# Layer palletizer for filled cans, with collating conveyor

**Who and why**
Mid-sized canneries still stack cans by hand at the end of the line. They need a machine that gathers loose cans into full layers and stacks the layers on a pallet. One operator changes pallets and lays a card sheet between layers.

**What it handles**
- Filled tinplate cans, 66 mm diameter, 165 mm high, 0.49 kg, arriving upright and loose
- Line rate: 400 cans a minute
- Layer payload: 150 kg
- Pallet 1,200 × 1,200 × 150 mm, on the floor, changed with a hand pallet truck
- At least nine layers, with 3 mm sheets between them

**Where it stands**
- Incoming cans at 950 mm above the floor
- Floor space 8.0 × 2.5 m, clear height 3.4 m
- Brought in through a goods door 2.5 m wide and 2.5 m high
- Indoors; cans arrive wet and drip
- Supply: 400 V three-phase, 5.5 kW of motors in all, and 6 bar air

**Must**
- Keep hold of a lifted layer if power or air fails
- Not crush cans if it comes down a little too far
- Let a fitter work safely under raised parts
- Keep people away from moving parts, to ISO 13855 and ISO 13857, with emergency stops within reach along the machine

**Business**
- 20 machines a year
- Works cost below €60,000 each
- Wear parts from ordinary suppliers
- Choice of processes and suppliers is open

---

## What one layer asks for

Cans nest in staggered rows. Sixteen across and 19 rows make 304 cans, 1,096 mm long between guides 1,096 mm apart, so a layer sits well inside the pallet. It weighs 304 × 0.49 = 149 kg. At 400 cans a minute a layer is due every 304 / 400 × 60 = 45.6 s.

## Taking hold of 304 lids

| Question | Option | Verdict |
|---|---|---|
| Grip | Suction on the lids | 304 cups or a sealed hood; the axes and belts leave none of the 5.5 kW for a blower |
| | Electromagnets | Drop the layer in a power cut |
| | **Permanent magnets behind a thin pan** | Hold without power; tinplate suits them |
| Carrying | Swinging arm on one column | (330 + 150) kg × 9.81 × 0.8 m = 3.8 kN m on its slides |
| | Robot | An arm for 480 kg takes too much of the cost aim |
| | **Carriage between four posts, with a trolley** | Load hangs between its supports |
| Lifting | Four screws | Long screws and linked gearboxes, and counterweights still need chains |
| | **Four chains from one motor** | Keeps the carriage level and carries counterweights |

## A carriage that sinks past the conveyor

The carriage must reach the floor-level pallet while the conveyor stands in front of it. Its two 160 × 100 × 6 beams therefore run outside the bed, and its front is open. A raised bridge ties them at mid-length. It comes down between the conveyor's end, 44 mm away, and the card sheets, 30 mm away. A second tie lies behind the stack. The trolley passes under the bridge and travels 1,600 mm.

Trolley, head and cans are estimated at 532 kg. Half of that at mid-span bends a beam by 2,610 × 2,520³ / (48 × 210,000 × 10.0 million) = 0.4 mm.

## Hoist: why there are counterweights

The lifted mass is estimated at 880 kg. Without weights, raising it steadily takes 880 × 9.81 = 8.6 kN. The 3 kW servo, 40:1 reducer and 19:30 chain stage give 9 kN at 0.3 m/s, which leaves almost no reserve, and a bigger motor breaks the 5.5 kW limit. Four 97 kg stacks inside the posts cut the demand to 492 × 9.81 + 1,268 × 1 = 6.1 kN, acceleration at 1 m/s² included.

The load isn't shared evenly. With the trolley over the pallet, and the carriage itself heavier at the rear, each rear chain carries about 350 kg, or 3.4 kN. The rear drive sprocket then passes about 720 N m while accelerating. On a 40 mm shaft that is 36 kN on the key. A 50 mm key would see 36,000 / (3 × 38) = 316 MPa in the hub, so this key is 70 mm long and sees 207 MPa; C45 yields at about 305 MPa.

## Transfer

The 1 kW servo, 20:1 reducer and 32-tooth pulleys give 58 N m / 0.0407 m = 1.4 kN. Accelerating 532 kg at 1 m/s² takes 0.53 kN plus friction. Four tandem ball units carry 1.3 kN each, against 6.4 kN rated.

## Letting go

Sixteen ferrite bars rest just above a 2.5 mm stainless pan. Their grip is estimated at 15 N a can, against a weight of 4.8 N. To release, a cylinder lifts them 38 mm while the pan holds the cans back. That takes 304 × 15 = 4.6 kN, plus about 2.2 kN for the magnet pack. A 160 mm cylinder pulls 11.3 kN at 6 bar. Twelve studs tie the pan to the frame.

The head hangs on four rods and can rise 30 mm when it meets the lids. A switch answers after 10 mm.

## Collating without crushing the queue

Two belts meet at a dead plate. The stop gate's comb gathers the layer; the hold gate presses on the lids behind it. The layer belt then carries the layer 1,471 mm to the head. Both gates run at 1.5 bar, which limits an 80 mm cylinder to 754 N. Plastic shoes behind the bars keep the cans' push off the ball bushes.

Each 0.75 kW gearmotor gives 165 N m, or 2.9 kN of belt pull. Two layers and the belt, 340 kg at a friction of 0.3, need 1.0 kN on the slides, and cans held back while the belt runs on add 0.9 kN.

## Pieces for twenty machines a year

Twenty a year doesn't pay for moulds or castings, so almost everything is cut from sheet, tube and bar.

| Family | Material | Process and what it asks |
|---|---|---|
| Posts | S235, 6 mm | Laser-cut and folded; open outward for the weights, closed by covers |
| Base, top frame, carriage, head frame | S235 tube and plate | Sawn or laser-cut, welded, painted; closed tubes need vents, tubes bolted right through need sleeves |
| Conveyor sides, pan, magnet case | Stainless 304 | Laser-cut and folded; withstand drips |
| Hoist shafts | C45 | Ground bar, milled keyways |
| Risers, standoffs | S235 or 304 | Turned |
| Gate shoes, comb, weight guides | Acetal | Milled from sheet |
| Counterweights | S235, 40 mm | Flame-cut |

Motors, reducers, rails, bearings, chains, belts, cylinders, valves and sensors are bought.

## Lines that follow two axes

The cabinet stands apart. Motor and encoder cables plug into a box on the far wing; control comes down a pole. A 90 mm wide energy chain with 95 mm bend radius serves the hoist, and a smaller one beside the stack serves the trolley. Check valves keep the gates up when air is lost.

## Building and servicing it

Base, conveyor and gates come first, then posts with rails and weights. The carriage slides in from the rear; head, trolley and bridge follow from above. The top frame, shafts and chains follow, then guards and electrics. Chain anchors level the carriage, and slotted, shimmed sliders align it with its rails. For work underneath, four 25 mm pins slide 40 mm under the raised beams. At each gate two 12 mm spring pins, one in each upright, reach 9 mm under the raised bar.

## Check against the brief

| Target | Verdict |
|---|---|
| 400 cans a minute | To be tested. Moves for the lowest layer add up to about 29 s, leaving some 17 s for acceleration, laying the sheet and the reset. Pallet changes come on top; how many cans must wait meanwhile, and where, is still to be worked out |
| 150 kg layer | Met by the drives; magnet grip to be tested |
| Nine layers | Met: ten before the hoist's creep zone |
| Line and pallet sizes | Met: 950 mm belt, open rear bay with 1,220 mm between its guides |
| 8.0 × 2.5 m, 3.4 m high | Met so far: 7.43 × 2.24 m, 3.05 m, without the cabinet; that the front enclosure fits in too must still be checked |
| Goods door | Met: unbolted, the base is 2.2 m wide and posts are 2.4 m long |
| 5.5 kW | Met: 3 + 1 + 2 × 0.75 |
| Hold on power or air loss | Magnets stay down and spring brakes close; to be tested |
| No crushed cans | 30 mm float, of which 20 mm are left when the switch answers. A stop from 0.3 m/s at 1 m/s² takes 45 mm, so the drive must approach the lids at less than 0.2 m/s; approach speed to be tested |
| Wet cans | To be tested: the conveyor's frame is stainless and aluminium, but the layer belt's drive chain and the gates' guide rods are plain steel and need oil |
| Work under raised parts | Met: four lock pins for the carriage, and two spring pins for each gate bar, which check valves alone would otherwise hold up. A bar of about 18 kg and its cylinder put (18 × 9.81 + 754) / 2 = 465 N on each pin, which bends it with about 21 MPa. If one front lock pin stands clear, a rear one takes about 440 kg, 70 mm out from its block: 440 × 9.81 × 70 / 1,310 = 231 MPa at its groove, under the yield of C45 |
| Emergency stops | Met on the machine as drawn, with six buttons: five would leave the nearest one on the near side 2.6 m from the stop gate, so the sixth sits there, 0.3 m from that gate. No place along the sides is then more than 1.9 m from a button |
| ISO 13855 | Rear light curtain to the bend of the hoist's energy chain: 425 mm, to the carriage beams: 662 mm; 400 mm needed if they stop in 0.2 s; to be tested. The bend sets the wings' length: a curtain 462 mm from the beams would stand only 225 mm from it, 175 mm too near. If the stop takes over 0.21 s, the curtain must go further out |
| ISO 13857 | Missed |
| Wear parts | Met for bearings, chains and belts; the acetal guides, comb and rubber pad are cut to drawing |
| €60,000 | Not costed, which must be done before release; hand pallet changes, bought drives and tool-free sheet work serve it |

The ISO 13857 miss has three causes. The side mesh has 46 × 36 mm openings only some 90 mm from the rear sliders, and ends 1,755 mm up. The front is open, both to its sliders and to the head as it comes down to the belt. The gates are unguarded and close with up to 754 N plus the bar's weight. Finer, higher guards that also close the 75 mm gap above the base beams, and a front enclosure that takes in both gates, are needed before use, with the emergency stops in reach outside it. How the higher guards leave the front lock pins, 2.1 m up, free to be drawn, and how the finer mesh lets the lift sensor look through, must still be worked out.

Two more points stay open. Each counterweight hangs 47 mm off its centre, because the post's web is in the way, so its guides always rub, with 97 × 9.81 × 47 / 380 = 118 N at top and bottom. Their wear must be worked out, and a change interval set. The servo can also pull 18 kN for a moment; its torque limit must be set so that a jam can't overload the keys. That doesn't limit the brake: closing on a moving load, it can put up to 32 × 40 × 30 / 19 / 0.1215 = 16.6 kN on the chains. The keys must be recalculated for this, and lengthened or the brake made weaker if they fail.

The model below doesn't have these guards and this enclosure yet, and the miss holds up its release.

design.py (build123d, millimetres) builds the pieces and their assembly, and ends with product, the parts list, where each made piece names the folder of its shop programs. Its other words: bodies: what moves as one, the first standing still; joins: how the copies of a body hold; joints: a tree, each at 0 in the pose drawn; stops: copies that meet at the end of a range; couples: gears, screws, belts and cables; cables: drawn only; order: each copy with the way it comes from, and how far; show: about six seconds of the product at work; stands: false if it is held, hung or bolted down; mounted: what a wall, door or bench holds; carries: the load of its use; yearly: how many are made in a year; spec: the ratings, loads, sizes and flows of such a product; drives: what moves each axis; tools: tool points with their payload. Part 1 of 6:

FILE: design.py
"""Four-post layer palletizer for filled cans, with its magnetic head and its collating conveyor."""

import math

from build123d import *


# X runs along the conveyor from the front posts' faces, Y across from the middle. Side -1 is near, side 1 far.
# A tube's section is (width, height, wall), a bar's (width, height).
SIDES = (-1, 1)
PITCH = {4: 0.7, 5: 0.8, 6: 1, 8: 1.25, 10: 1.5, 12: 1.75, 14: 2, 16: 2, 18: 1, 20: 1.5, 24: 2}  # M18, M20 and M24 are fine
CLEAR = {4: 4.5, 5: 5.5, 6: 6.6, 8: 9, 10: 11, 12: 13.5, 14: 15.5, 16: 17.5}
TUBE_CORNER = 1.5  # outside corner radius, in walls
CAP_T, PAD_T, PLATE_T, SHIM_T = 3, 15, 12, 2  # end caps, tapped pads, brackets; shims are picked to suit the weldments
LEAD_IN = 1  # chamfer of turned ends
CRUSH_TUBE, HANGER_CRUSH_TUBE, ARM_CRUSH_TUBE = (15, 9), (19, 13), (22, 16)  # diameter and bore of the sleeves that are welded into bolted tubes

# Frame
POST_W, POST_D, POST_T, POST_PITCH = 300, 230, 6, 2520
OUTER_Y = 1095
INNER_Y = OUTER_Y - POST_D
POST_Y = OUTER_Y - POST_D / 2
POSTS_X = (0, -POST_PITCH)
CORNERS = [(x, s) for x in POSTS_X for s in SIDES]
FRAME_L = POST_PITCH + POST_W
FLOOR_T, SEAT_T = 10, 20
BASE_TUBE, BASE_CROSS_TUBE = (220, 120, 6), (120, 120, 5)
BASE_Y, BASE_Z, BASE_TOP = OUTER_Y - BASE_TUBE[0] / 2, FLOOR_T + BASE_TUBE[1] / 2, FLOOR_T + BASE_TUBE[1]
BASE_CROSS_X = (-63, -950)
BASE_PLUGS_X, PLUG_D = (-2690, -2300, -1075, -680, -270), 25
LIFT_HOLE_X, LIFT_HOLE_D = -80, 50
BASE_VENTS, VENT_D = [(-1325, 25), (-1325, -35), (-1965, -15)], 9  # along the beam, and from its middle height
TOP_TUBE, BEARER_TUBE, ARM_TUBE, PEDESTAL_TUBE = (90, 160, 5), (100, 100, 5), (90, 50, 4), (80, 80, 4)
DECK_Z, DECK_T, OVERHANG = 2570, 2, 160
TOP_Z = DECK_Z + TOP_TUBE[1]
TOP_Y = OUTER_Y - TOP_TUBE[0] / 2
TOP_SPAN = 2 * (OUTER_Y - TOP_TUBE[0])
TOP_FACE = TOP_TUBE[0] - POST_W  # front face of a top cross beam, from its posts' faces
ARM_NOTCH = (ARM_TUBE[0] + 1, ARM_TUBE[1])  # the middle bearing's arm is let in through its cross beam, and welded to both walls
BEARERS_X = (-1450, -1130)
POST_Z0, POST_Z1 = BASE_TOP + SEAT_T + PLATE_T, DECK_Z - SEAT_T - PLATE_T
POST_H, POST_Z = POST_Z1 - POST_Z0, (POST_Z0 + POST_Z1) / 2
CAP_LIP = 50  # the post cap's flange
FOOT_BOLTS = [(x, y) for x in (-85, 85) for y in (-60, 60)]
CAP_BOLTS = [(x, -(POST_D + CAP_LIP) / 2) for x in (-120, -60, 0, 60, 120)] + [(-70, 55), (70, 55)]
LIP_BAR, COVER_T, COVER_H = (30, 8), 2, POST_H / 2 - 2
LIP_X = POST_W / 2 - POST_T - LIP_BAR[0] / 2
COVERS_Z = (-POST_H / 4, POST_H / 4)
COVER_SCREWS = [286 * k for k in range(-2, 3)]

# Rails SBR25, with blocks SBR25LUU on the posts and self-aligning tandem units on the carriage.
# Every block has at least 35 of rail left when its buffer is touched.
RAIL_D, RAIL_H, RAIL_BASE, RAIL_HOLES, RAIL_PITCH = 25, 33, (55, 6), 35, 200
BLOCK, BLOCK_TOP, BLOCK_HOLES = (130, 60, 42), 60, (100, 40)
TANDEM, TANDEM_TOP, TANDEM_HOLES = (130, 78, 48), 63, (110, 60)
HOIST_RAIL_L, HOIST_RAIL_Z, BLOCK_DROP = 2130, 1230, 15
TRANSFER_RAIL_L, TRANSFER_RAIL_X = 2480, -1270
CREEP = 80  # the end switches answer so far before the buffers, and allow only creep speed from there

# Hoist. A chain is (pitch, roller, inner width, plate, plate height, pin), to ISO 606.
CHAIN_16B, CHAIN_10B = (25.4, 15.88, 17.02, 4.2, 21, 8.28), (15.875, 10.16, 9.65, 1.8, 14.7, 5.08)
LIFT_TEETH, PINION_TEETH, DRIVE_LINKS = 30, 19, 124
LIFT_R = CHAIN_16B[0] / 2 / math.sin(math.pi / LIFT_TEETH)
HOIST_DOWN, HOIST_UP = -1020, 800
SHAFT_X, SHAFT_Z, SHAFT_D, SHAFT_L = 10, 2920, 40, 1910
CHAIN_Y, DRIVE_CHAIN_Y = 905, 165
SHAFT_ENDS = list(zip(POSTS_X, (1, -1)))  # each shaft, and the side of its drive chain
SPROCKET_HUB, PINION_HUB, HUB_KEY_AT, HUB_SCREW_AT = (120, 42), (100, 37), 17, 23  # diameter and end; key and set screw from the teeth's middle
UCP208 = dict(bore=40, h=49.2, foot=(184, 54, 18), bolts=137, slot=(21, 17), body=35, rim=51.8, ring=(-19, 30.2), grub=8)
UCP205 = dict(bore=25, h=36.5, foot=(140, 38, 15), bolts=105, slot=(18, 13), body=27, rim=33.7, ring=(-14.3, 19.8), grub=6)
PILLOW_Z = SHAFT_Z - UCP208["h"]
SHELF_Y, SHELF_W, SHELF_L, SHELF_BLOCKS = 765, 210, 360, (-65, 65)
PILLOWS_Y = [s * SHELF_Y + y for s in SIDES for y in SHELF_BLOCKS]
RISERS_X, RISER_D = [SHAFT_X + s * UCP208["bolts"] / 2 for s in SIDES], 44
KEYS = {40: (12, 8, 5, 50), 30: (8, 7, 4, 32), 25: (8, 7, 4, 25)}  # DIN 6885 by shaft: width, height, depth in the shaft, length
DRIVE_HUB, DRIVE_KEY, DRIVE_KEY_AT = (120, 62), (12, 8, 5, 70), 27  # a drive sprocket carries the torque of two lift sprockets
REDUCER_X, REDUCER_H, MOTOR_PLATE_T = SHAFT_X - POST_PITCH / 2, 140, 25
REDUCER_Z = DECK_Z + BEARER_TUBE[1] + MOTOR_PLATE_T + REDUCER_H
REDUCER_BOLTS = [(x, y) for x in (-125, 105) for y in (-128, 128)]
HOIST_RATIO, TRANSFER_RATIO = 40, 20
RIDER, RIDER_HUB, RIDER_AT = (80, 15), (40, 25), 210  # chain tensioner: diameter and width, its hub, its distance from the reducer's shaft
RIDER_PLATE, RIDER_SLOT = (80, 380), (240, 250)  # the slot's middle and length
FRONT_LINKS, BACK_LINKS, CARRIAGE_LINKS, WEIGHT_LINKS = 20, 12, 33, 41  # a lift chain's lengths below its sprocket
CARRIAGE_PIN_Z = SHAFT_Z - (FRONT_LINKS + CARRIAGE_LINKS) * CHAIN_16B[0]
WEIGHT_PIN_Z = SHAFT_Z - (BACK_LINKS + WEIGHT_LINKS) * CHAIN_16B[0]
ANCHOR_D, ANCHOR_LEAD = 16, 1.5
ANCHOR_HEAD, ANCHOR_EYE, ANCHOR_SHANK, ANCHOR_THREAD = (24, 50), 11, 85, 75  # head's diameter and length; eye from its top
WEIGHT, WEIGHT_PLATES, HANGER_T, SHOE_T, SHOE_PLAY = (200, 150, 40), 9, 20, 20, 1.5
WEIGHT_ROOM = (POST_W - 2 * POST_T, POST_D - POST_T - COVER_T - LIP_BAR[1])
ROOM_Y, WEIGHT_BOLT_X, WEIGHT_BOLT_L = INNER_Y + POST_T + WEIGHT_ROOM[1] / 2, 40, 460
WEIGHT_X, WEIGHT_Y = POST_W / 2 + SHAFT_X - LIFT_R, INNER_Y + 2 * POST_T + WEIGHT[1] / 2  # the stack lies as nearly under its chain as the post's web allows
HANGER_Z = WEIGHT_PIN_Z + ANCHOR_EYE - ANCHOR_HEAD[1] - ANCHOR_SHANK - 1
STACK_Z = HANGER_Z - SHOE_T - WEIGHT_PLATES * WEIGHT[2]
BUFFER = (50, 50, 10, 28)  # diameter, height, stud, its length

# Carriage and trolley
BEAM_TUBE, BEAM_Y, BEAM_Z, BEAM_X = (100, 160, 6), 775, 1410, (-2960, 137)
BEAM_TOP, BEAM_IN, BEAM_OUT = BEAM_Z + BEAM_TUBE[1] / 2, BEAM_Y - BEAM_TUBE[0] / 2, BEAM_Y + BEAM_TUBE[0] / 2
CHEEK_Y = BEAM_OUT + PAD_T
SLIDER_Y, SLIDER_END, SLIDER_SET = (CHEEK_Y + SHIM_T + PLATE_T, 945), 160, 3
SLIDER_BOLTS = [(x, z) for x in (90, 120) for z in (-45, 15)]
BRIDGE_X, BRIDGE_TOP, BRIDGE_TUBE, BRIDGE_GAP = -1370, 1738, (60, 60, 4), 160
TOP_BUFFER_Y, TOP_BUFFER_Z, BUFFER_PAD_W = 150, BRIDGE_TOP + HOIST_UP + BUFFER[1], 80
BRIDGE_Z = BRIDGE_TOP - BRIDGE_TUBE[1] / 2
BRIDGE_BOLTS = [(x, z) for x in (-25, 25) for z in (-35, 8)]
CHEEK_BOLTS = [(x, z) for x in (-170, 0, 170) for z in (-40, 40)]
PEDESTAL_TOP = BEAM_Z - BEAM_TUBE[1] / 2 + HOIST_DOWN - BUFFER[1]
PEDESTALS_X, PEDESTAL_FOOT = (BASE_CROSS_X[1], -2450), (110, 220)  # the lower buffers stand on both sides of the lowered carriage's centre of mass
STROKE, OVERTRAVEL = 1600, 10  # a full stack stands clear behind the bridge
LOCK_AT, LOCK_D, LOCK_L, LOCK_STROKE, LOCK_TIP = 770, 25, 195, 85, INNER_Y + 5  # four pins that the raised carriage is set down on
LOCK_BAR, LOCK_BLOCK_L, LOCK_OFF, LOCK_Y = (60, 40), 80, 40, 915  # their blocks; the pin's distance from the post
LOCK_Z, LOCK_GROOVE = BEAM_Z - BEAM_TUBE[1] / 2 + LOCK_AT - LOCK_D / 2, (10, 0, 3, LOCK_STROKE + 8)
LOCK_GROOVE_AT = LOCK_Y - LOCK_TIP + (LOCK_STROKE - LOCK_L) / 2
HEAD_X, HEAD_RIB_X = -470, 305
LIGHT_TUBE, TROLLEY_TUBE, SHOE, SHOE_NOSE = (40, 40, 3), (80, 50, 4), (195, 84), 125
TROLLEY_X, TAIL_X, TROLLEY_W, TROLLEY_SIDE_Y = (HEAD_X + HEAD_RIB_X, HEAD_X - HEAD_RIB_X), -1090, 1600, 715
TROLLEY_UNDER = BEAM_TOP + TANDEM_TOP + PLATE_T
TROLLEY_Z, TROLLEY_TOP = TROLLEY_UNDER + TROLLEY_TUBE[1] / 2, TROLLEY_UNDER + TROLLEY_TUBE[1]
TROLLEY_FEET = [(x, way, s) for x, way in zip(TROLLEY_X, (1, -1)) for s in SIDES]
TRANSFER_STOPS = [(x + way * (SHOE_NOSE + OVERTRAVEL + BUFFER[1]), way) for x, way in ((TROLLEY_X[0], 1), (TROLLEY_X[1] - STROKE, -1))]
STOP_H, STOP_T = 72, 25
DOG_L, DOG_Y = 130, TROLLEY_SIDE_Y + (LIGHT_TUBE[0] + TROLLEY_TUBE[0]) / 2  # the one target of both end switches, amid the trolley's far side
TOOTH_PITCH, PULLEY_TEETH, TIMING_W, TIMING_Y, TIMING_SPAN = 8, 32, 20, 694, 2152  # HTD 8M
TIMING_BACK, TIMING_LAND, TIMING_TOOTH = 1.5, 0.69, 3.3
PULLEY_R = TOOTH_PITCH * PULLEY_TEETH / 2 / math.pi
CROSS_X, CROSS_D, CROSS_L, CROSS_BLOCK_Y, PULLEY_KEY_AT, REDUCER_FOOT_Z = -2800, 25, 1420, 620, 16, 40
TIE_FACE = CROSS_X - UCP205["h"] - PAD_T
TIE_X, TIE_BACK = TIE_FACE - BEAM_TUBE[0] / 2, TIE_FACE - BEAM_TUBE[0]
IDLER_THROW, IDLER_FLATS_H = 6, 6
GRIP, GRIP_SLOT, GRIP_SCREWS = (54, 20, 12), (26, 5), (-20, 20)  # cable clamp
CLAMP, CLAMP_HOLES, CLAMP_X, CLAMP_Z = (80, 50, 10), (56, 34), TROLLEY_X[1] - 13, BEAM_Z + PULLEY_R + TIMING_BACK

# Head
HEAD_W, HEAD_Z, PAN_Z, PAN_T = 1260, 1405, 1220, 2.5
HEAD_TOP, HEAD_UNDER = HEAD_Z + LIGHT_TUBE[1] / 2, HEAD_Z - LIGHT_TUBE[1] / 2
HEAD_TUBE, HANGER_Y, STUDS_Y, GUIDE_X = (40, 60, 3), 450, (-360, -144, 144, 360), 220
HEAD_TUBE_Z, HEAD_TUBE_UNDER = HEAD_TOP - HEAD_TUBE[1] / 2, HEAD_TOP - HEAD_TUBE[1]
HANGERS = [(x, s * HANGER_Y) for x in TROLLEY_X for s in SIDES]
STUDS = [(i * HEAD_RIB_X, y) for i in (*SIDES, 0) for y in STUDS_Y]
STRAP_BAR, STRAP_L, STRAPS_AT, STRAP_SCREWS = (30, 8), 158, (-585, -195, 195, 585), (25, 82, 139)  # screws below the frame
HEAD_CHANNEL = (220, HEAD_TUBE[1], 6)
FLOAT, RELEASE = 30, 38
CASE_W, CASE_T, CASE_Z, BACK_T = 1170, 1, PAN_Z + PAN_T + 0.5, 6
MAGNET, MAGNET_PITCH, MAGNETS = (1140, 50, 25), 72, 16  # through case and pan they hold three times a can's weight
BACK_Z = CASE_Z + CASE_T + MAGNET[2]
BACK_TOP = BACK_Z + BACK_T
RIB_BAR, RIB_X, RIBS_Y, RIB_L, BOSS = (10, 50), 70, (-330, -55, 55, 330), 480, (120, 50)
STUD_L, STUD_THREAD, STUD_FOOT = 220, 100, (50, 18, 3)
RELEASE_NUT, RELEASE_SET = 12, 4  # the piston rod's lock nut, and how far the magnets can be set up or down
RELEASE_CYLINDER = dict(bore=160, stroke=RELEASE, side=180, length=140, cap=30, bolts=140, screw=16, collar=65, rod=40, thread=24, out=HEAD_TOP - BACK_TOP - BOSS[1] - RELEASE_NUT - RELEASE_SET - RELEASE, tip=48)
ROD_D, ROD_TAP = 20, 20
BUSH, BUSH_FLANGE, BUSH_HOLES = (32, 80), (54, 8), 30.4  # LMF20L
HANGER_LUG, HANGER_TOP = (66, 120), TROLLEY_TOP + PLATE_T + BUSH_FLANGE[1]
FLOAT_SLEEVE, FLOAT_SLEEVE_L = (33, 21), HANGER_TOP - BUSH[1] - HEAD_TOP - FLOAT
HANGER_DISC = (50, CLEAR[8], 6)
FLAG_Y, FLAG_T = 330, 8

# Conveyor
BELT_Z, BELT_T, BELT_W, MODULE = 950, 10, 1140, 25.4
BELT_TEETH, BELT_TOOTH_R, BELT_POCKET_R, BELT_SPANS = 14, 5.5, 6.5, (105, 80)  # the spans in modules
BELT_R = round(MODULE / 2 / math.sin(math.pi / BELT_TEETH) + BELT_T / 2)  # the hinge pins run on the sprockets' pitch circle
BED, BED_Y = (165, 50, 3), 630  # side channel: height, flange, sheet
BED_Z, BED_UNDER, FLANGE_Y, AXLE_Z = BELT_Z - BED[0] / 2, BELT_Z - BED[0], BED_Y - BED[1] / 2, BELT_Z - BELT_R
WEB_Y = BED_Y - BED[2]
JOINT_X, AXLE_END = 1600, 75
# Head and tail of the layer belt, then of the infeed
AXLES_X = (JOINT_X - AXLE_END - BELT_SPANS[0] * MODULE, JOINT_X - AXLE_END, JOINT_X + AXLE_END, JOINT_X + AXLE_END + BELT_SPANS[1] * MODULE)
SECTIONS = (AXLES_X[:2], AXLES_X[2:])
AXLE_ENDS = [(x, way, s) for x, way in zip(AXLES_X, (1, -1, 1, -1)) for s in SIDES]
AXLE_TUBE, AXLE_L, COLLAR_T, JOURNAL_D, JOURNAL_END = (40, 40, 4), 1080, 6, 30, 668
BELT_WHEELS_Y, WHEEL_BORE = (-480, -160, 160, 480), AXLE_TUBE[0] + 0.5  # the square bore slides over the tube
BRACKET_BOLTS, BRACKET_T = [(66, -25), (66, 25), (102, 0)], 14
SPACER_BAR, SPACER_Z, SPACER_BOLTS = (100, 30), 905, (-37.5, 37.5)
SPACERS_X = (-930, -530, -70, 390, 850, 1310, 1900, 2400, 2900, 3450)
RETURNS_X, RETURN_D = (-740, -205, 515, 1290, 1990, 2590, 3040), 20
RETURN_Z = AXLE_Z - BELT_R - RETURN_D / 2
STRIP_BAR, CARRIER_T, CARRIER_TAP, STRIPS_Y, STRIP_END = (30, 20), 12, 14, (-500, -250, 0, 250, 500), 60
SPLICE_T, SPLICE_BOLTS = 8, [(x, z) for x in (-16, 16) for z in (-57, 57)]
DEAD_W, DEAD_T, DEAD_DROP, DEAD_EDGE, DEAD_BEVEL = 100, 3, 1, 1, 15  # it lies under the belts' level; its leading edge is bevelled, in degrees
DEAD_BAR, DEAD_SET, DEAD_SCREWS = (12, 40), 2, [(13, 0), (13, 30)]  # its height is set in slots
STAND_TUBE, BRACE_TUBE, STRETCHER_Z, BRACE_RISE = (50, 50, 2), (30, 30, 2), 320, 330
LEGS_X = (BASE_CROSS_X[1] + PLATE_T + (BASE_CROSS_TUBE[0] + STAND_TUBE[0]) / 2, 1190, 3300)
TIES_X = (-400, 345, LEGS_X[2])
LEG_TOP_T, LEG_BOLTS, LEG_Z, LEG_TIE_Z = 10, (-55, 55), 70, 105
LEG_TOP = BED_UNDER - LEG_TOP_T
BRACE_X = LEGS_X[1] - STAND_TUBE[0] / 2 - BRACE_RISE
LEG_PLATES_X = (*LEGS_X, BRACE_X + 20)
POLE_X, POLE_GAP, POLE_TOP, POLE_BOLTS_Z = 215, 20, 3030, (815, 915, STRETCHER_Z)  # the gap lets the head pass
POLE_Y = -BED_Y - POLE_GAP - STAND_TUBE[0] / 2
CONDUIT_D, CONDUIT_Z, CONDUIT_TIES_Z = 25, 290, [342 + 390 * k for k in range(7)]
CONDUIT_X = (STAND_TUBE[0] + CONDUIT_D) / 2
GUIDE_Y, GUIDE_Z, GUIDE_ENDS, GUIDE_FACE, GUIDE_BACK = 548, 1018, (-1010, 3770), (12, 60), (14, 28)
GUIDE_OUT = GUIDE_Y + GUIDE_FACE[0] + GUIDE_BACK[0]
GUIDE_POSTS_X, GUIDE_POST, GUIDE_PIN = (-850, 40, 560, 1380, 1900, 2890, 3550), (30, 88), (12, 56, 15)
GUIDE_SPLICE_X, GUIDE_SPLICE_SCREWS, PIN_THREAD, PIN_RELIEF, GUIDE_TAP = 2790, (-28, 28), 8, 2.5, 18
KNOB_TAP, KNOB_STUD = BELT_Z + GUIDE_POST[1] - GUIDE_Z, 16
BUSHING = (30, 50)  # stand-off of the end stop and the torque arm
GEARBOX_W, GEARBOX_HOLES, WORM_OFFSET, BELT_LINKS = 104, 68, 63, 48  # worm reducer size 63
INFEED_DRIVE_Y, LAYER_DRIVE_Y, BELT_CHAIN_Y = BED_Y + BUSHING[1] + 10, BED_Y - BED[1] - 10, 598
LAYER_DRIVE_Z = AXLE_Z - (BELT_LINKS - PINION_TEETH) / 2 * CHAIN_10B[0]
TORQUE_EYE, TORQUE_T, TORQUE_BUSH, CHAIN_SET = (SPACERS_X[5], 860), 10, (30, 20), 6
TORQUE_BUSH_Y = INFEED_DRIVE_Y - (TORQUE_T + TORQUE_BUSH[1]) / 2
BED_BOLTS = [(x + u, SPACER_Z) for x in SPACERS_X for u in SPACER_BOLTS] + [(x, RETURN_Z) for x in RETURNS_X]
TORQUE_BOLTS = [(x, z) for x, z in BED_BOLTS if abs(x - TORQUE_EYE[0]) < SPACER_BAR[0] / 2]

GATE_STROKE, GATE_BAR, GATE_BAR_L, GATE_DROP = 150, (80, 50), 1170, 195
STOP_BAR = (60, GATE_BAR[1])  # narrower toward the cans, so that the layer's last row stands on the flat of its belt
COMB_AT = STOP_BAR[0] - GATE_BAR[0] / 2
COUPLER, COUPLER_STUD, COUPLER_TAP, THIN_NUT, ROD_TIP = (45, 82), 40, 30, 10, 45  # floating joint on the piston rod: diameter and length
GATES = [(420, 1555, GATE_STROKE), (JOINT_X, 1520 - DEAD_DROP, 0)]  # place, top of the beam, how far the rod is out
GATE_CHANNEL, UPRIGHT, UPRIGHT_Y, GATE_END_T, GATE_END_H = (160, 55, 5), (165, 532, 10), 590, 8, 170
GATE_HALF = UPRIGHT_Y - GATE_END_T
GATE_SCREWS = [(x, z) for x in (-62, 62) for z in (-90, -150)]
GATE_FOOT, GATE_FOOT_BOLTS, GATE_FOOT_Y = (200, 50, 10), (-55, 55), 613
GATE_ROD_Y, GATE_ROD_L = 450, 360
GATE_SHOE, GATE_SHOE_Z, GATE_SHOE_SCREWS = (40, 20), (165, 380), (190, 300)  # width, thickness; heights on the upright
GATE_SHOE_GAP = 0.3  # to the bar, set with a feeler gauge before the shoe's screws are tightened
GATE_SHOE_X, PAD_SQUEEZE = -(GATE_BAR[0] + GATE_SHOE[0]) / 2 - GATE_SHOE_GAP, 2
PLUNGER, PLUNGER_X = (12, 20, 12, 2), -15  # spring pins under the raised bars: pin, thread, stroke, and how far the body stands inside the upright
PLUNGER_DROP = GATE_DROP + GATE_BAR[1] + PLUNGER[0] / 2 + 3  # from the beam's top; the pin has 3 of play under the bar
GATE_CYLINDER = dict(bore=80, stroke=GATE_STROKE, side=94, length=236, cap=28, bolts=70, screw=10, collar=45, rod=25, thread=20, out=GATE_DROP - THIN_NUT - COUPLER[1] + COUPLER_TAP - 2 - ROD_TIP, tip=ROD_TIP)
PORT, CHECK_VALVE_L, PILOT = (16.66, 1.337, 9), 40, (0, 28, 10)  # G3/8: diameter, pitch, length; the pilot port
COMB, COMB_PITCH, COMB_SCREWS = (1080, 225, 12), 104, (-416, -208, 208, 416)
VALVE_Y, VALVE_HOLES, VALVE_H, FITTING_L = 300, (-14, 14), 35, 18
VALVE_SUPPLY, VALVE_COIL, VALVE_PORTS = (0, 15, 50), (0, 60, 55), ((-9, -50, 20), (9, -50, 20))
LUG, LUG_EYE, SENSOR_L, SENSOR_GAP, LIFT_EYE = (44, 66, 8), 38, 70, 4, (-785, 1280)
CAN_EYES = [(635, -1), (1460, 1), (-960, 1)]  # cans at the stop gate, layer full, layer at the end stop

# Guards, pallet bay and electrics
GUARD_TUBE, GUARD_Y, GUARD_Z, TAB_T = (35, 35, 2), 1062, (205, 1755), 8
GUARD_X = (-POST_PITCH + SHIM_T + TAB_T, -POST_W - SHIM_T - TAB_T)
GUARD_BAY = 745
STILES_X = [GUARD_X[0] + GUARD_TUBE[0] / 2 + k * GUARD_BAY for k in range(3)] + [GUARD_X[1] - GUARD_TUBE[0] / 2]
TABS_Z, TAB_SCREWS_Y, MESH = (280, 1680), (960, 1010), (50, 40, 4)
CAN_D, CAN_H, LID_H, ROWS, ACROSS = 66, 165, 4, 19, 16
CAN_PITCH = CAN_D + 0.1
ROW_PITCH = CAN_PITCH * math.sin(math.pi / 3)
LAYER_L = CAN_D + (ROWS - 1) * ROW_PITCH
LAYER_X = GATES[0][0] + COMB_AT + COMB[2] + 1 + LAYER_L / 2
END_STOP_BAR = (50, 50)
END_STOP_X = round(HEAD_X - LAYER_L / 2 - 1 - END_STOP_BAR[0] / 2)
PALLET, PALLET_X, SHEET_T, LAYERS = (1200, 1200, 150), HEAD_X - STROKE, 3, 4
STACK_TOP = PALLET[2] + LAYERS * (CAN_H + SHEET_T)
BAY_TUBE, BAY_Y, BAY_L, BAY_STRAPS_X, BAY_SCREWS_Y = (50, 50, 3), 635, 1300, (-2280, -1720), (920, 1000)
BAY_END, BAY_STRAP_T = PALLET_X + PALLET[0] / 2 + 2, 6
FLARE = (200, 50)  # the pallet guides' mouths: length and opening
# Light curtain over the pallet exit. ISO 13855 asks 2000 mm/s x 0.2 s = 400 at 14 mm resolution; the hoist's energy chain runs 425 behind it, and the carriage ends 662 behind it
GRID_X, GRID_W, GRID_Z, GRID_TAB = -3625, 35, (70, 2470), 20
WING_T, WING_Z, WING_LAP, WING_SCREWS_Z = 2, (20, 2510), 40, range(400, 2500, 400)  # closed sides from the rear posts to the curtain
WING_Y = INNER_Y - WING_T
GRID_Y, GRID_SCREWS_Z = WING_Y - BAY_TUBE[0], (GRID_Z[0] - GRID_TAB / 2, GRID_Z[1] + GRID_TAB / 2)
STATION, STATION_HOLES, STATION_WALL, STATION_GLAND = (68, 27, 53), (54, 40), 2.5, (56, 0, 13.5)  # emergency stops: side, height of base and of box
BED_STATIONS = [(720, 1), (2150, 1), (3050, -1), (720, -1)]  # at the stop gate, the hold gate, the infeed's end, and the stop gate's near side
# Energy chains: a link's height, wall and pitch; a chain's width, its bend radius, and the links in its fixed and its moving leg
LINK, END_L, END_INSET, END_T = (35, 5, 45), 30, 13, 4
TROUGH_T, TROUGH_PLAY = 1.5, 1.5  # the sheet of the chains' guides, and their play on each side
TRANSFER_LOOP, HOIST_LOOP = dict(width=50, r=65, legs=(1, 19)), dict(width=90, r=95, legs=(10, 12))
TROUGH, LOOP_GUIDE = [(loop["width"] + 2 * (TROUGH_T + TROUGH_PLAY), LINK[0], TROUGH_T) for loop in (TRANSFER_LOOP, HOIST_LOOP)]
TROUGH_X, TRACK_Y, GRIP_PAD_T = (-2945, -1880), -640, 10  # a full stack passes the trough by 50
TROUGH_SCREWS = [(x, TRACK_Y + y) for x in (-2925, -2880) for y in (-14, 14)]
TRACK_X, TRACK_Z = TAIL_X - END_L / 2 - TRANSFER_LOOP["legs"][1] * LINK[2], BEAM_TOP + TROUGH_T + LINK[0] / 2 + TRANSFER_LOOP["r"]  # middle of the bend
TRACK_END_X = TRACK_X + TRANSFER_LOOP["legs"][0] * LINK[2] + END_L / 2
LOOP_FACE, LOOP_GUIDE_Z = BEAM_X[0] - CAP_T - PLATE_T, (260, 1600)
LOOP_X, LOOP_Z = LOOP_FACE - LINK[0] / 2 - HOIST_LOOP["r"], BEAM_Z - END_L / 2 - HOIST_LOOP["legs"][1] * LINK[2]  # middle of the bend
LOOP_BACK, LOOP_END_Z = 2 * LOOP_X - LOOP_FACE, LOOP_Z + HOIST_LOOP["legs"][0] * LINK[2] + END_L / 2
ENTRY, ENTRY_SCREWS, ENTRIES = (50, 170, 12), (-98, 98), [(-2895, 215), (LOOP_X - HOIST_LOOP["r"], 1720)]  # cable entries in the far wing
MOTOR_BOX, MOTOR_BOX_AT, MOTOR_BOX_HOLES, MOTOR_WAYS = (200, 150, 90), (-3300, 800), (170, 120), range(-75, 76, 30)
BOX, BOX_Z, BOX_HOLES = (200, 300, 120), 1450, (160, 260)  # terminal box
AIR_Z, AIR_HOLES, AIR_PORTS = 1900, [(-60, -25), (60, -25)], (25, 45, 65)  # air inlet
POST_EARTH, TIE_EARTH_Y, STAND_EARTH_X = (908, 1795), 570, 110  # earth screws

STEEL, STAINLESS, ALUMINIUM, ACETAL = "mild steel S235", "stainless steel 304", "aluminium 6061-T6", "acetal (POM)"
SHAFT_STEEL, ROD_STEEL, ALLOY_STEEL = "steel C45", "hardened shaft steel", "alloy steel 42CrMo4"
WHITE, ORANGE, RED, GREY, BLACK = "#ecebe6 paint", "#f0601e paint", "#e04414 paint", "#ccd6d6 paint", "#1c1e2c paint"
BRUSHED, BRIGHT, BLACKENED = "stainless steel", "bright steel", "blackened steel"

X, Y, Z = Vector(1, 0, 0), Vector(0, 1, 0), Vector(0, 0, 1)
CUT = Mode.SUBTRACT


# Features

def rect(w, h):
    return span(-w / 2, w / 2, -h / 2, h / 2)


def span(x0, x1, y0, y1):
    return [(x0, y0), (x1, y0), (x1, y1), (x0, y1)]


def sized(points, d):
    return [(x, y, d) for x, y in points]


def block(x0, x1, y0, y1, z0, z1):
    return Solid.make_box(x1 - x0, y1 - y0, z1 - z0, Plane((x0, y0, z0)))


def rod(start, way, d, length):
    return Solid.make_cylinder(d / 2, length, Plane(start, z_dir=way))


def tapped(start, way, d, depth):
    """A blind thread, with the tap drill's hole three pitches deeper and its point."""
    core, deep = round(d - PITCH[d] + 0.01, 1) / 2, depth + 3 * PITCH[d]
    half = [(0, 0), (d / 2, 0), (d / 2, depth), (core, depth), (core, deep), (0, deep + 0.6 * core)]
    return Plane(start, z_dir=way).location * Solid.revolve(Face(Wire.make_polygon([(r, 0, z) for r, z in half])), 360, Axis.Z)


def keyway(x, d, size=None):
    """The seat of a key, or a groove of another size, on top of a shaft that lies along x."""
    w, _, depth, length = size or KEYS[d]
    with BuildPart() as seat:
        with BuildSketch(Plane((x, 0, d / 2 - depth))):
            SlotOverall(length, w)
        extrude(amount=depth)
    return seat.part


def slot(x, y, length, width, t):
    """A slot along y through a sheet on z = 0."""
    with BuildPart() as cut:
        with BuildSketch(Plane((x, y, 0))):
            SlotOverall(length, width, rotation=90)
        extrude(amount=t)
    return cut.part


def bar(length, section, cuts=(), lead=0):
    """A sawn length along x, about its middle: a round bar with lead-in chamfers, a flat bar or a tube."""
    with BuildPart() as piece:
        with BuildSketch(Plane.YZ):
            if not isinstance(section, tuple):
                Circle(section / 2)
            elif len(section) == 2:
                Rectangle(*section)
            else:
                w, h, wall = section
                RectangleRounded(w, h, TUBE_CORNER * wall)
                RectangleRounded(w - 2 * wall, h - 2 * wall, (TUBE_CORNER - 1) * wall, mode=CUT)
        extrude(amount=length / 2, both=True)
        if lead:
            chamfer(piece.edges().filter_by(GeomType.CIRCLE), lead)
        if cuts:
            add(list(cuts), mode=CUT)
    return piece.part


def plate(outline, t, holes=(), slots=(), corner=0):
    """A cut plate on z = 0. Holes are (x, y, d); slots (x, y, length, width, angle)."""
    with BuildPart() as piece:
        with BuildSketch() as sketch:
            Polygon(*outline, align=None)
            if corner:
                fillet(sketch.vertices(), corner)
            for x, y, d in holes:
                with Locations((x, y)):
                    Circle(d / 2, mode=CUT)
            for x, y, length, width, angle in slots:
                with Locations((x, y)):
                    SlotOverall(length, width, rotation=angle, mode=CUT)
        extrude(amount=t, dir=Z)
    return piece.part


def channel(length, section, cuts=()):
    """A folded channel along x, its back on z = 0 and its flanges up; the inside radius is one thickness."""
    w, h, t = section
    with BuildPart() as piece:
        with BuildSketch(Plane.YZ):
            with Locations((0, h)):
                RectangleRounded(w, 2 * h, 2 * t)
                RectangleRounded(w - 2 * t, 2 * (h - t), t, mode=CUT)
                Rectangle(w, h, align=(Align.CENTER, Align.MIN), mode=CUT)
        extrude(amount=length / 2, both=True)
        if cuts:
            add(list(cuts), mode=CUT)
    return piece.part


def tray(length, width, t, end_h, side_h, cuts=()):
    """A folded tray with relieved corners: two channels that cross."""
    with BuildPart() as piece:
        add(channel(length - 8 * t, (width, side_h, t)))
        add(channel(width - 8 * t, (length, end_h, t)), rotation=(0, 0, 90))
        add(list(cuts), mode=CUT)
    return piece.part


def sleeve(d, bore, length, lead=0):
    """A turned ring along z from 0."""
    with BuildPart() as piece:
        with BuildSketch():
            Circle(d / 2)
        extrude(amount=length)
        if lead:
            chamfer(piece.edges().filter_by(GeomType.CIRCLE), lead)
        Hole(bore / 2)
    return piece.part


def unit(solids, cuts=()):
    """The outside of a bought part, from its blocks and rounds."""
    with BuildPart() as piece:
        for solid in solids:
            add(solid)
        for cut in cuts:
            add(cut, mode=CUT)
    return piece.part


def rounded(solid, axis, r):
    return solid.fillet(r, solid.edges().filter_by(axis))


def hexagon(af, z0, z1):
    return Solid.extrude(Face(Wire.make_polygon([Vector(af / math.sqrt(3), 0, z0).rotate(Axis.Z, 60 * k) for k in range(6)])), Z * (z1 - z0))


def thread(start, way, d, length, male=False):
    return {"male": male, "d": d, "pitch": PITCH[d], "from": list(start), "to": list(Vector(start) + way * length)}


# Places

def at(x, y, z, up=Z, along=None):
    """The piece's z along up, and its x along along."""
    if along is None:
        along = Y if abs(up.X) > 0.9 else X
    return Plane((x, y, z), x_dir=along, z_dir=up).location


def lying(x, y, z, t, s=1):
    """A level plate with its underside at z, turned over for the near side."""
    return at(x, s * y, z + t * (s < 0), s * Z)


def lengthwise(x, y, z, t, s=1):
    """An upright plate along X, from y outward."""
    return at(x, s * y + t * (s > 0), z, -Y)


def crosswise(x, y, z, t, s=1):
    """An upright plate across the machine, from x forward."""
    return at(x + t * (s < 0), s * y, z, s * X, s * Y)


def upright(x, y, z):
    return at(x, y, z, X, Z)


def wheel(x, y, z, s=1):
    """A wheel on a cross shaft, its hub toward side s and its keyway up."""
    return at(x, y, z, s * Y, -s * X)


PIECES, PLACES, BODIES = {}, {}, {"frame": []}


def of(name, k=0, n=1):
    """The copies of a piece, or the k-th of n equal shares of them."""
    count = len(PLACES[name])
    return [f"{name}-{i + 1}" for i in range(k * count // n, (k + 1) * count // n)]


def listed(name, entry, places, body):
    PIECES[name], PLACES[name] = entry, places
    bodies = [body] if isinstance(body, str) else body
    for k, one in enumerate(bodies):
        BODIES.setdefault(one, []).extend(of(name, k, len(bodies)))


def made(name, material, finish, places, body="frame", **more):
    listed(name, {"folder": name.lower().replace(" ", "_"), "material": material, "finish": finish, **more}, places, body)


def bought(name, what, material, finish, grams, places, body="frame", **more):
    listed(name, {"bought": what, "material": material, "finish": finish, "grams": grams, **more}, places, body)


def standard(name, size, places, body="frame", **more):
    listed(name, {"bought": size, **more}, places, body)


def placed(name, piece):
    return [place * piece for place in PLACES[name]]


# Standard parts. Screws in tapped holes are set with thread locker.

ACROSS_FLATS = {5: 8, 6: 10, 8: 13, 10: 16, 12: 18, 14: 21, 16: 24, 20: 30, 24: 36}
BOLT_HEAD = {6: 4, 8: 5.3, 10: 6.4, 12: 7.5, 14: 8.8, 16: 10}
NUT_H, LOCK_NUT_H = {6: 5.2, 8: 6.8, 10: 8.4, 14: 12.8, 16: 14.8}, {6: 7, 8: 9.2, 10: 11.4, 14: 17}
CAP_HEAD = {4: (7, 3), 5: (8.5, 4), 6: (10, 5), 8: (13, 6), 10: (16, 8), 12: (18, 10), 16: (24, 14)}  # diameter, key
BUTTON_HEAD = {6: (10.5, 3.3, 4), 8: (14, 4.4, 5)}  # diameter, height, key
WASHER = {8: (16, 8.4, 1.6), 10: (20, 10.5, 2), 14: (28, 15, 2.5)}
WIDE_WASHER, WIDE_WASHER_NAME = (24, 8.4, 2), "wide washer 8.4 x 24 x 2, stainless"


def countersunk_head(d):
    """As ISO 10642, its top on z = 0."""
    with BuildPart() as head:
        Cone(d / 2, 1.12 * d, 0.62 * d, align=(Align.CENTER, Align.CENTER, Align.MAX))
    return head.part


def make_fastener(size):
    kind, _, numbers = size.partition(" M")
    d, _, length = numbers.partition("x")
    d, length = int(d), float(length or 0)
    with BuildPart() as piece:
        if kind == "ISO7089":
            add(sleeve(*WASHER[d]))
        elif kind in ("ISO4032", "ISO4035", "ISO7040"):
            add(hexagon(ACROSS_FLATS[d], 0, d / 2 if kind == "ISO4035" else NUT_H[d]))
            if kind == "ISO7040":
                add(rod((0, 0, 0), Z, 0.9 * ACROSS_FLATS[d], LOCK_NUT_H[d]))
            Hole(d / 2)
        else:
            add(rod((0, 0, 0), -Z, d, length))
        if kind == "ISO4017":
            add(hexagon(ACROSS_FLATS[d], 0, BOLT_HEAD[d]))
        elif kind == "ISO4762":
            add(rod((0, 0, 0), Z, CAP_HEAD[d][0], d))
            add(hexagon(CAP_HEAD[d][1], 0.45 * d, d), mode=CUT)
        elif kind == "ISO7380":
            head, h, key = BUTTON_HEAD[d]
            add(rod((0, 0, 0), Z, head, h))
            chamfer(piece.edges().sort_by(Axis.Z)[-1], 0.6 * h)
            add(hexagon(key, 0.4 * h, h), mode=CUT)
        elif kind == "ISO10642":
            add(countersunk_head(d))
            add(hexagon(BUTTON_HEAD[d][2], -0.4 * d, 0), mode=CUT)
        elif kind == "ISO4026":
            add(hexagon(d / 2, -0.4 * d, 0), mode=CUT)
    return piece.part


def on_washers(name, washer):
    return [p * Pos(0, 0, washer[2]) for p in PLACES[name]]


def key(d, size=None):
    """A parallel key, placed like the wheel that it drives."""
    w, h, depth, length = size or KEYS[d]
    with BuildPart() as piece:
        with BuildSketch(Plane((0, d / 2 - depth, 0), x_dir=Z, z_dir=Y)):
            SlotOverall(length, w)
        extrude(amount=h)
    return piece.part


def key_top(d):
    return d / 2 + KEYS[d][1] - KEYS[d][2]


def keyed_bore(d, z0, z1):
    return [rod((0, 0, z0), Z, d, z1 - z0), block(-KEYS[d][0] / 2, KEYS[d][0] / 2, 0, key_top(d) + 0.3, z0, z1)]


def pitch_radius(chain, teeth):
    return chain[0] / 2 / math.sin(math.pi / teeth)


def sprocket(chain, teeth, bore, hub, screw_at, phase=0):
    """Teeth about z = 0 with a gap at the angle phase, the hub above them, the keyway and its M8 set screw toward y."""
    pitch, roller, inner = chain[:3]
    r, seat, wide = pitch_radius(chain, teeth), 0.505 * roller, 0.95 * inner
    with BuildPart() as piece:
        with BuildSketch(Plane.XY.offset(-wide / 2)):
            Circle(r + 0.25 * pitch)
            with PolarLocations(r, teeth, phase):
                Circle(seat, mode=CUT)
                Polygon((-0.5 * seat, -0.86 * seat), (1.2 * seat, -1.6 * seat), (1.2 * seat, 1.6 * seat), (-0.5 * seat, 0.86 * seat), align=None, mode=CUT)
        extrude(amount=wide)
        add(rod((0, 0, 0), Z, *hub))
        add([*keyed_bore(bore, -wide, hub[1]), rod((0, 0, screw_at), Y, 8, hub[0] / 2)], mode=CUT)
    return piece.part


def loop_pins(chain, n1, n2, to, count):
    """The pins of a closed chain, clockwise; the first sprocket stands at the origin with a gap toward x, the second at to."""
    r1, r2, to = pitch_radius(chain, n1), pitch_radius(chain, n2), Vector(to)
    tilt, lean = math.degrees(math.atan2(to.Y, to.X)), math.degrees(math.asin((r1 - r2) / to.length))
    top, bottom = tilt + 90 - lean, tilt - 90 + lean
    wrap = n2 * (top - bottom) / 360
    run = (count - wrap - n1 * (1 - (top - bottom) / 360)) / 2
    rim = lambda r, angle: Vector(r, 0).rotate(Axis.Z, angle)
    pins = []
    for s in (k + top * n1 / 360 % 1 for k in range(count)):
        if s < run:
            pins.append(rim(r1, top) + (to + rim(r2 - r1, top)) * (s / run))
        elif s < run + wrap:
            pins.append(to + rim(r2, top - (s - run) * 360 / n2))
        elif s < 2 * run + wrap:
            pins.append(rim(r1, bottom) + (to + rim(r2 - r1, bottom)) * (2 - (s - wrap) / run))
        else:
            pins.append(rim(r1, bottom - (s - 2 * run - wrap) * 360 / n1))
    return pins + pins[:1]


def chain_link(chain, inner, end):
    """An inner link with its rollers or an outer link; at a length's end it has its bushes' bores or its pins."""
    pitch, roller, width, t, h, pin = chain
    first = width / 2 if inner else width / 2 + t
    with BuildPart() as link:
        with BuildSketch(Plane.XY.offset(first), Plane.XY.offset(-first - t)):
            SlotCenterToCenter(pitch, h)
        extrude(amount=t)
        with GridLocations(pitch, 1, 2, 1):
            if inner:
                Cylinder(roller / 2, width)
            if end:
                Cylinder(pin / 2 + 0.04 * inner, width + 4 * t, mode=CUT if inner else Mode.ADD)
    return link.part


def roller_chain(chain, pins, first_inner):
    kinds = {(inner, end): chain_link(chain, inner, end).solids() for inner in (True, False) for end in (True, False)}
    links = []
    for k, (p, q) in enumerate(zip(pins, pins[1:])):
        place = Location((p + q) / 2, (0, 0, math.degrees(math.atan2(q.Y - p.Y, q.X - p.X))))
        links += [place * solid for solid in kinds[k % 2 != first_inner, pins[0] != pins[-1] and k in (0, len(pins) - 2)]]
    return Compound(links)


def pillow_housing(size):
    """A pillow block with its outer ring: the shaft along z, the foot toward -y."""
    h, (length, width, foot) = size["h"], size["foot"]
    with BuildPart() as piece:
        with BuildSketch(Plane((0, -h, 0), x_dir=X, z_dir=Y)):
            RectangleRounded(length, width, 0.3 * width)
            with GridLocations(size["bolts"], 1, 2, 1):
                SlotOverall(*size["slot"], mode=CUT)
        extrude(amount=foot)
        with BuildSketch():
            Circle(h - 0.5)
            Rectangle(2 * h - 1, h - 1, align=(Align.CENTER, Align.MAX))
            Circle(size["rim"] / 2 + 0.05, mode=CUT)
        extrude(amount=size["body"] / 2, both=True)
        add([rod((0, 0, s * size["body"] / 2), -s * Z, size["rim"] + 16, 4) for s in SIDES], mode=CUT)  # the seals lie back
        add(rod((0, h - 2, 0), Y, 6, 10))  # grease nipple
    return piece.part


def grub_at(size):
    return size["ring"][1] - size["grub"] / 2 - 1


def inner_ring(size):
    z0, z1 = size["ring"]
    return unit([rod((0, 0, z0), Z, size["rim"], z1 - z0)], [rod((0, 0, z0), Z, size["bore"], z1 - z0), rod((0, 0, grub_at(size)), Y, size["grub"], size["rim"])])


def grub_thread(size):
    return [thread((0, size["bore"] / 2, grub_at(size)), Y, size["grub"], (size["rim"] - size["bore"]) / 2)]


def grubs(name, size):
    return [p * at(0, size["bore"] / 2 + size["grub"], grub_at(size), Y) for p in PLACES[name]]


def rail_holes(length):
    count = int(length // RAIL_PITCH) + 1
    return [((k - (count - 1) / 2) * RAIL_PITCH, s * RAIL_HOLES / 2) for k in range(count) for s in SIDES]


def round_rail(length):
    w, t = RAIL_BASE
    with BuildPart() as piece:
        with BuildSketch(Plane.YZ):
            Polygon((-w / 2, 0), (w / 2, 0), (w / 2, t), (10, t), (4, 18), (4, RAIL_H), (-4, RAIL_H), (-4, 18), (-10, t), (-w / 2, t), align=None)
            with Locations((0, RAIL_H)):
                Circle(RAIL_D / 2)
        extrude(amount=length / 2, both=True)
        add([rod((x, y, 0), Z, CLEAR[6], t) for x, y in rail_holes(length)], mode=CUT)
    return piece.part


def ball_block(size, top, holes, screw):
    length, w, h = size
    return unit([block(-length / 2, length / 2, -w / 2, w / 2, top - h, top)],
                [rod((-length / 2, 0, RAIL_H), X, RAIL_D + 0.08, length), block(-length, length, -6, 6, 0, RAIL_H), *[rod((x, y, top), -Z, screw, screw + 8) for x, y in rect(*holes)]])


def block_threads(top, holes, screw):
    return [thread((x, y, top), -Z, screw, screw + 8) for x, y in rect(*holes)]


def loop_point(length, r, s, h):
    """The point s along a belt from the top of its first wheel, h outside the pitch line; the second wheel stands length away."""
    half = length + math.pi * r
    back, s = divmod(s % (2 * half), half)
    turn = max(s - length, 0) / r
    x, y = min(s, length) + (r + h) * math.sin(turn), (r + h) * math.cos(turn)
    return (length - x, -y) if back else (x, y)


BUSH_SCREWS = rect(BUSH_HOLES, BUSH_HOLES)


def ball_bush():
    """The flange seats on z = 0, the sleeve hangs below."""
    d, t = BUSH_FLANGE
    return unit([rod((0, 0, 0), Z, d, t), rod((0, 0, t), -Z, *BUSH)],
                [rod((0, 0, t), -Z, ROD_D + 0.06, BUSH[1]), *[rod((x, y, t), -Z, *hole) for x, y in BUSH_SCREWS for hole in ((5.5, t), (9, 5.5))]])


def bush_seat(x, y, t):
    return [rod((x, y, 0), Z, BUSH[0] + 0.5, t), *[rod((x + u, y + v, 0), Z, 5, t) for u, v in BUSH_SCREWS]]


def bush_screws(name):
    return [p * Pos(x, y, BUSH_FLANGE[1] - 5.5) for p in PLACES[name] for x, y in BUSH_SCREWS]


def guide_rod(length, ends):
    return bar(length, ROD_D, [tapped((e * length / 2, 0, 0), -e * X, 8, ROD_TAP) for e in ends], lead=LEAD_IN)


def cylinder_cap(size, z):
    """An end cap with the push-in fitting of its port toward y."""
    half = size["side"] / 2
    return [rounded(block(-half, half, -half, half, z, z + size["cap"]), Axis.Z, 8), rod((0, 0, z + size["cap"] / 2), Y, 16, half + FITTING_L)]


def tie_rods(size):
    ties, d = rect(size["bolts"], size["bolts"]), size["screw"]
    return [rod((x, y, size["length"]), -Z, *part) for x, y in ties for part in ((d, size["length"] - size["cap"]), (1.6 * d, d))]


def rear_cap(size):
    return unit(cylinder_cap(size, size["length"] - size["cap"]), tie_rods(size))


def reed_switches(size):
    return [(-size["bore"] / 2 - 10, 0, z) for z in (size["cap"] + 20, size["length"] - size["cap"] - 20)]


def cylinder_body(size):
    """A tie-rod cylinder's front cap, on z = 0, and its barrel; the rod points down."""
    cap, inside, ties = size["cap"], size["length"] - 2 * size["cap"], rect(size["bolts"], size["bolts"])
    switches = [block(x, x + 8, -4, 4, z - 12, z + 12) for x, _, z in reed_switches(size)]
    return unit([*cylinder_cap(size, 0), rod((0, 0, 0), -Z, size["collar"], 20), rod((0, 0, cap), Z, size["bore"] + 7, inside), *tie_rods(size), *switches],
                [rod((0, 0, cap), Z, size["bore"], inside), rod((0, 0, cap), -Z, size["rod"] + 0.1, cap + 20), *[rod((x, y, 0), Z, size["screw"], 20) for x, y in ties]])


def cylinder_rod(size):
    """Piston and rod, drawn in."""
    piston = size["cap"] + size["stroke"]
    return unit([rod((0, 0, piston), Z, size["bore"] - 0.1, size["length"] - size["cap"] - piston), rod((0, 0, piston), -Z, size["rod"], piston + size["out"]), rod((0, 0, -size["out"]), -Z, size["thread"], size["tip"])])


def cylinder_seat(size, t):
    return [rod((0, 0, 0), Z, size["collar"] + 0.5, t), *[rod((x, y, 0), Z, CLEAR[size["screw"]], t) for x, y in rect(size["bolts"], size["bolts"])]]


def cylinder_threads(size):
    return [thread((x, y, 0), Z, size["screw"], 20) for x, y in rect(size["bolts"], size["bolts"])]


def rod_thread(size):
    return [thread((0, 0, -size["out"]), -Z, size["thread"], size["tip"], True)]


def buffer(d, h, stud, length):
    return unit([rod((0, 0, 0), Z, d, h), rod((0, 0, 0), -Z, stud, length)])


def valve():
    """A 5/2 valve along y: two working ports toward -y, the supply on top, the coil toward y."""
    return unit([block(-20, 20, -35, 35, 0, VALVE_H), rounded(block(-14, 14, 35, 85, 2, VALVE_COIL[2]), Axis.Y, 3), rod(VALVE_SUPPLY, -Z, 14, 20), *[rod(port, Y, 14, 20) for port in VALVE_PORTS]],
                [rod((x, 0, 0), Z, CLEAR[4], VALVE_H) for x in VALVE_HOLES])


# Base

def make_floor_plate():
    return plate(span(-140, 110, -115, 115), FLOOR_T, sized([(60, -70), (60, 70)], 19), corner=5)  # M16 floor anchors


made("Floor plate", STEEL, WHITE, [place for s in SIDES for place in (at(0, s * BASE_Y, 0), at(130 - FRAME_L, s * (OUTER_Y - BASE_TUBE[0]), 0, along=-s * Y))])


def base_beam(s):
    w, h, wall = BASE_TUBE
    holes = [rod((x + FRAME_L / 2, s * w / 2, 0), -s * Y, d, wall) for x, d in [*((x, PLUG_D) for x in BASE_PLUGS_X), (LIFT_HOLE_X, LIFT_HOLE_D)]]
    taps = [rod((x + FRAME_L / 2, s * (y - BASE_Y), h / 2), -Z, 6, wall) for x in BAY_STRAPS_X for y in BAY_SCREWS_Y]
    vents = [rod((x + FRAME_L / 2, s * w / 2, z), -s * Y, VENT_D, wall) for x, z in BASE_VENTS]
    return bar(FRAME_L - 2 * CAP_T, BASE_TUBE, holes + taps + vents)


def make_near_base_beam():
    return base_beam(-1)


made("Near base beam", STEEL, WHITE, [at(-FRAME_L / 2, -BASE_Y, BASE_Z)])


def make_far_base_beam():
    return base_beam(1)


made("Far base beam", STEEL, WHITE, [at(-FRAME_L / 2, BASE_Y, BASE_Z)])


def end_cap(tube):
    return plate(rect(*tube[:2]), CAP_T, corner=TUBE_CORNER * tube[2])


def make_base_cap():
    return end_cap(BASE_TUBE)


made("Base cap", STEEL, WHITE, [crosswise(x, BASE_Y, BASE_Z, CAP_T, s) for s in SIDES for x in (-CAP_T, -FRAME_L)])


def make_base_cross_beam():
    return bar(2 * (OUTER_Y - BASE_TUBE[0]), BASE_CROSS_TUBE, [rod((0, 0, 0), -Z, 7, BASE_CROSS_TUBE[1])])  # vent


made("Base cross beam", STEEL, WHITE, [at(x, 0, BASE_Z, along=Y) for x in BASE_CROSS_X])


def make_leg_pad():
    return plate(rect(STAND_TUBE[0], 32), PLATE_T, [(0, 0, 8)], corner=3)

made("Leg pad", STEEL, WHITE, [crosswise(BASE_CROSS_X[1] + BASE_CROSS_TUBE[0] / 2, FLANGE_Y, LEG_TIE_Z, PLATE_T, s) for s in SIDES])


def make_post_seat():
    return plate(rect(POST_W, POST_D), SEAT_T, sized(FOOT_BOLTS, 16), corner=8)


made("Post seat", STEEL, WHITE, [at(x - POST_W / 2, s * POST_Y, BASE_TOP) for x, s in CORNERS])


def make_buffer_pedestal():
    return bar(PEDESTAL_TOP - PLATE_T - BASE_TOP, PEDESTAL_TUBE)


made("Buffer pedestal", STEEL, WHITE, [upright(BASE_CROSS_X[1], s * BEAM_Y, (PEDESTAL_TOP - PLATE_T + BASE_TOP) / 2) for s in SIDES])


def make_pedestal_foot():  # it lies on the floor and reaches under the base beam
    w, length = PEDESTAL_FOOT
    return plate(span(-w / 2, w / 2, -w / 2, length - w / 2), FLOOR_T, corner=5)


made("Pedestal foot", STEEL, WHITE, [lying(PEDESTALS_X[1], BEAM_Y, 0, FLOOR_T, s) for s in SIDES])


def make_rear_pedestal():
    return bar(PEDESTAL_TOP - PLATE_T - FLOOR_T, PEDESTAL_TUBE)


made("Rear pedestal", STEEL, WHITE, [upright(PEDESTALS_X[1], s * BEAM_Y, (PEDESTAL_TOP - PLATE_T + FLOOR_T) / 2) for s in SIDES])


def make_pedestal_cap():
    return plate(rect(*PEDESTAL_TUBE[:2]), PLATE_T, [(0, 0, BUFFER[2])], corner=6)


made("Pedestal cap", STEEL, WHITE, [at(x, s * BEAM_Y, PEDESTAL_TOP - PLATE_T) for x in PEDESTALS_X for s in SIDES])

RUBBER_BUFFER, BUFFER_THREAD = "rubber buffer 50 x 50, M10 stud", [thread((0, 0, 0), -Z, *BUFFER[2:], True)]


def make_hoist_buffer():
    return buffer(*BUFFER)


bought("Hoist buffer", RUBBER_BUFFER, "rubber", "black rubber", 150,
       [at(x, s * BEAM_Y, PEDESTAL_TOP) for x in PEDESTALS_X for s in SIDES] + [at(BRIDGE_X, s * TOP_BUFFER_Y, TOP_BUFFER_Z, -Z) for s in SIDES], threads=BUFFER_THREAD)


def make_base_plug():
    wall = BASE_TUBE[2]
    barb = Solid.make_cone(PLUG_D / 2 + 0.7, PLUG_D / 2 - 1, 5, Plane((0, 0, -wall), z_dir=-Z))
    return unit([rod((0, 0, 0), Z, 38, 6), rod((0, 0, 0), -Z, PLUG_D, wall), barb], [rod((0, 0, 0), -Z, PLUG_D - 6, 2 * wall)])


bought("Base plug", "rubber blanking plug 25, barbed, for a 6 mm wall", "rubber", "black rubber", 12, [at(x, s * OUTER_Y, BASE_Z, s * Y) for s in SIDES for x in BASE_PLUGS_X])
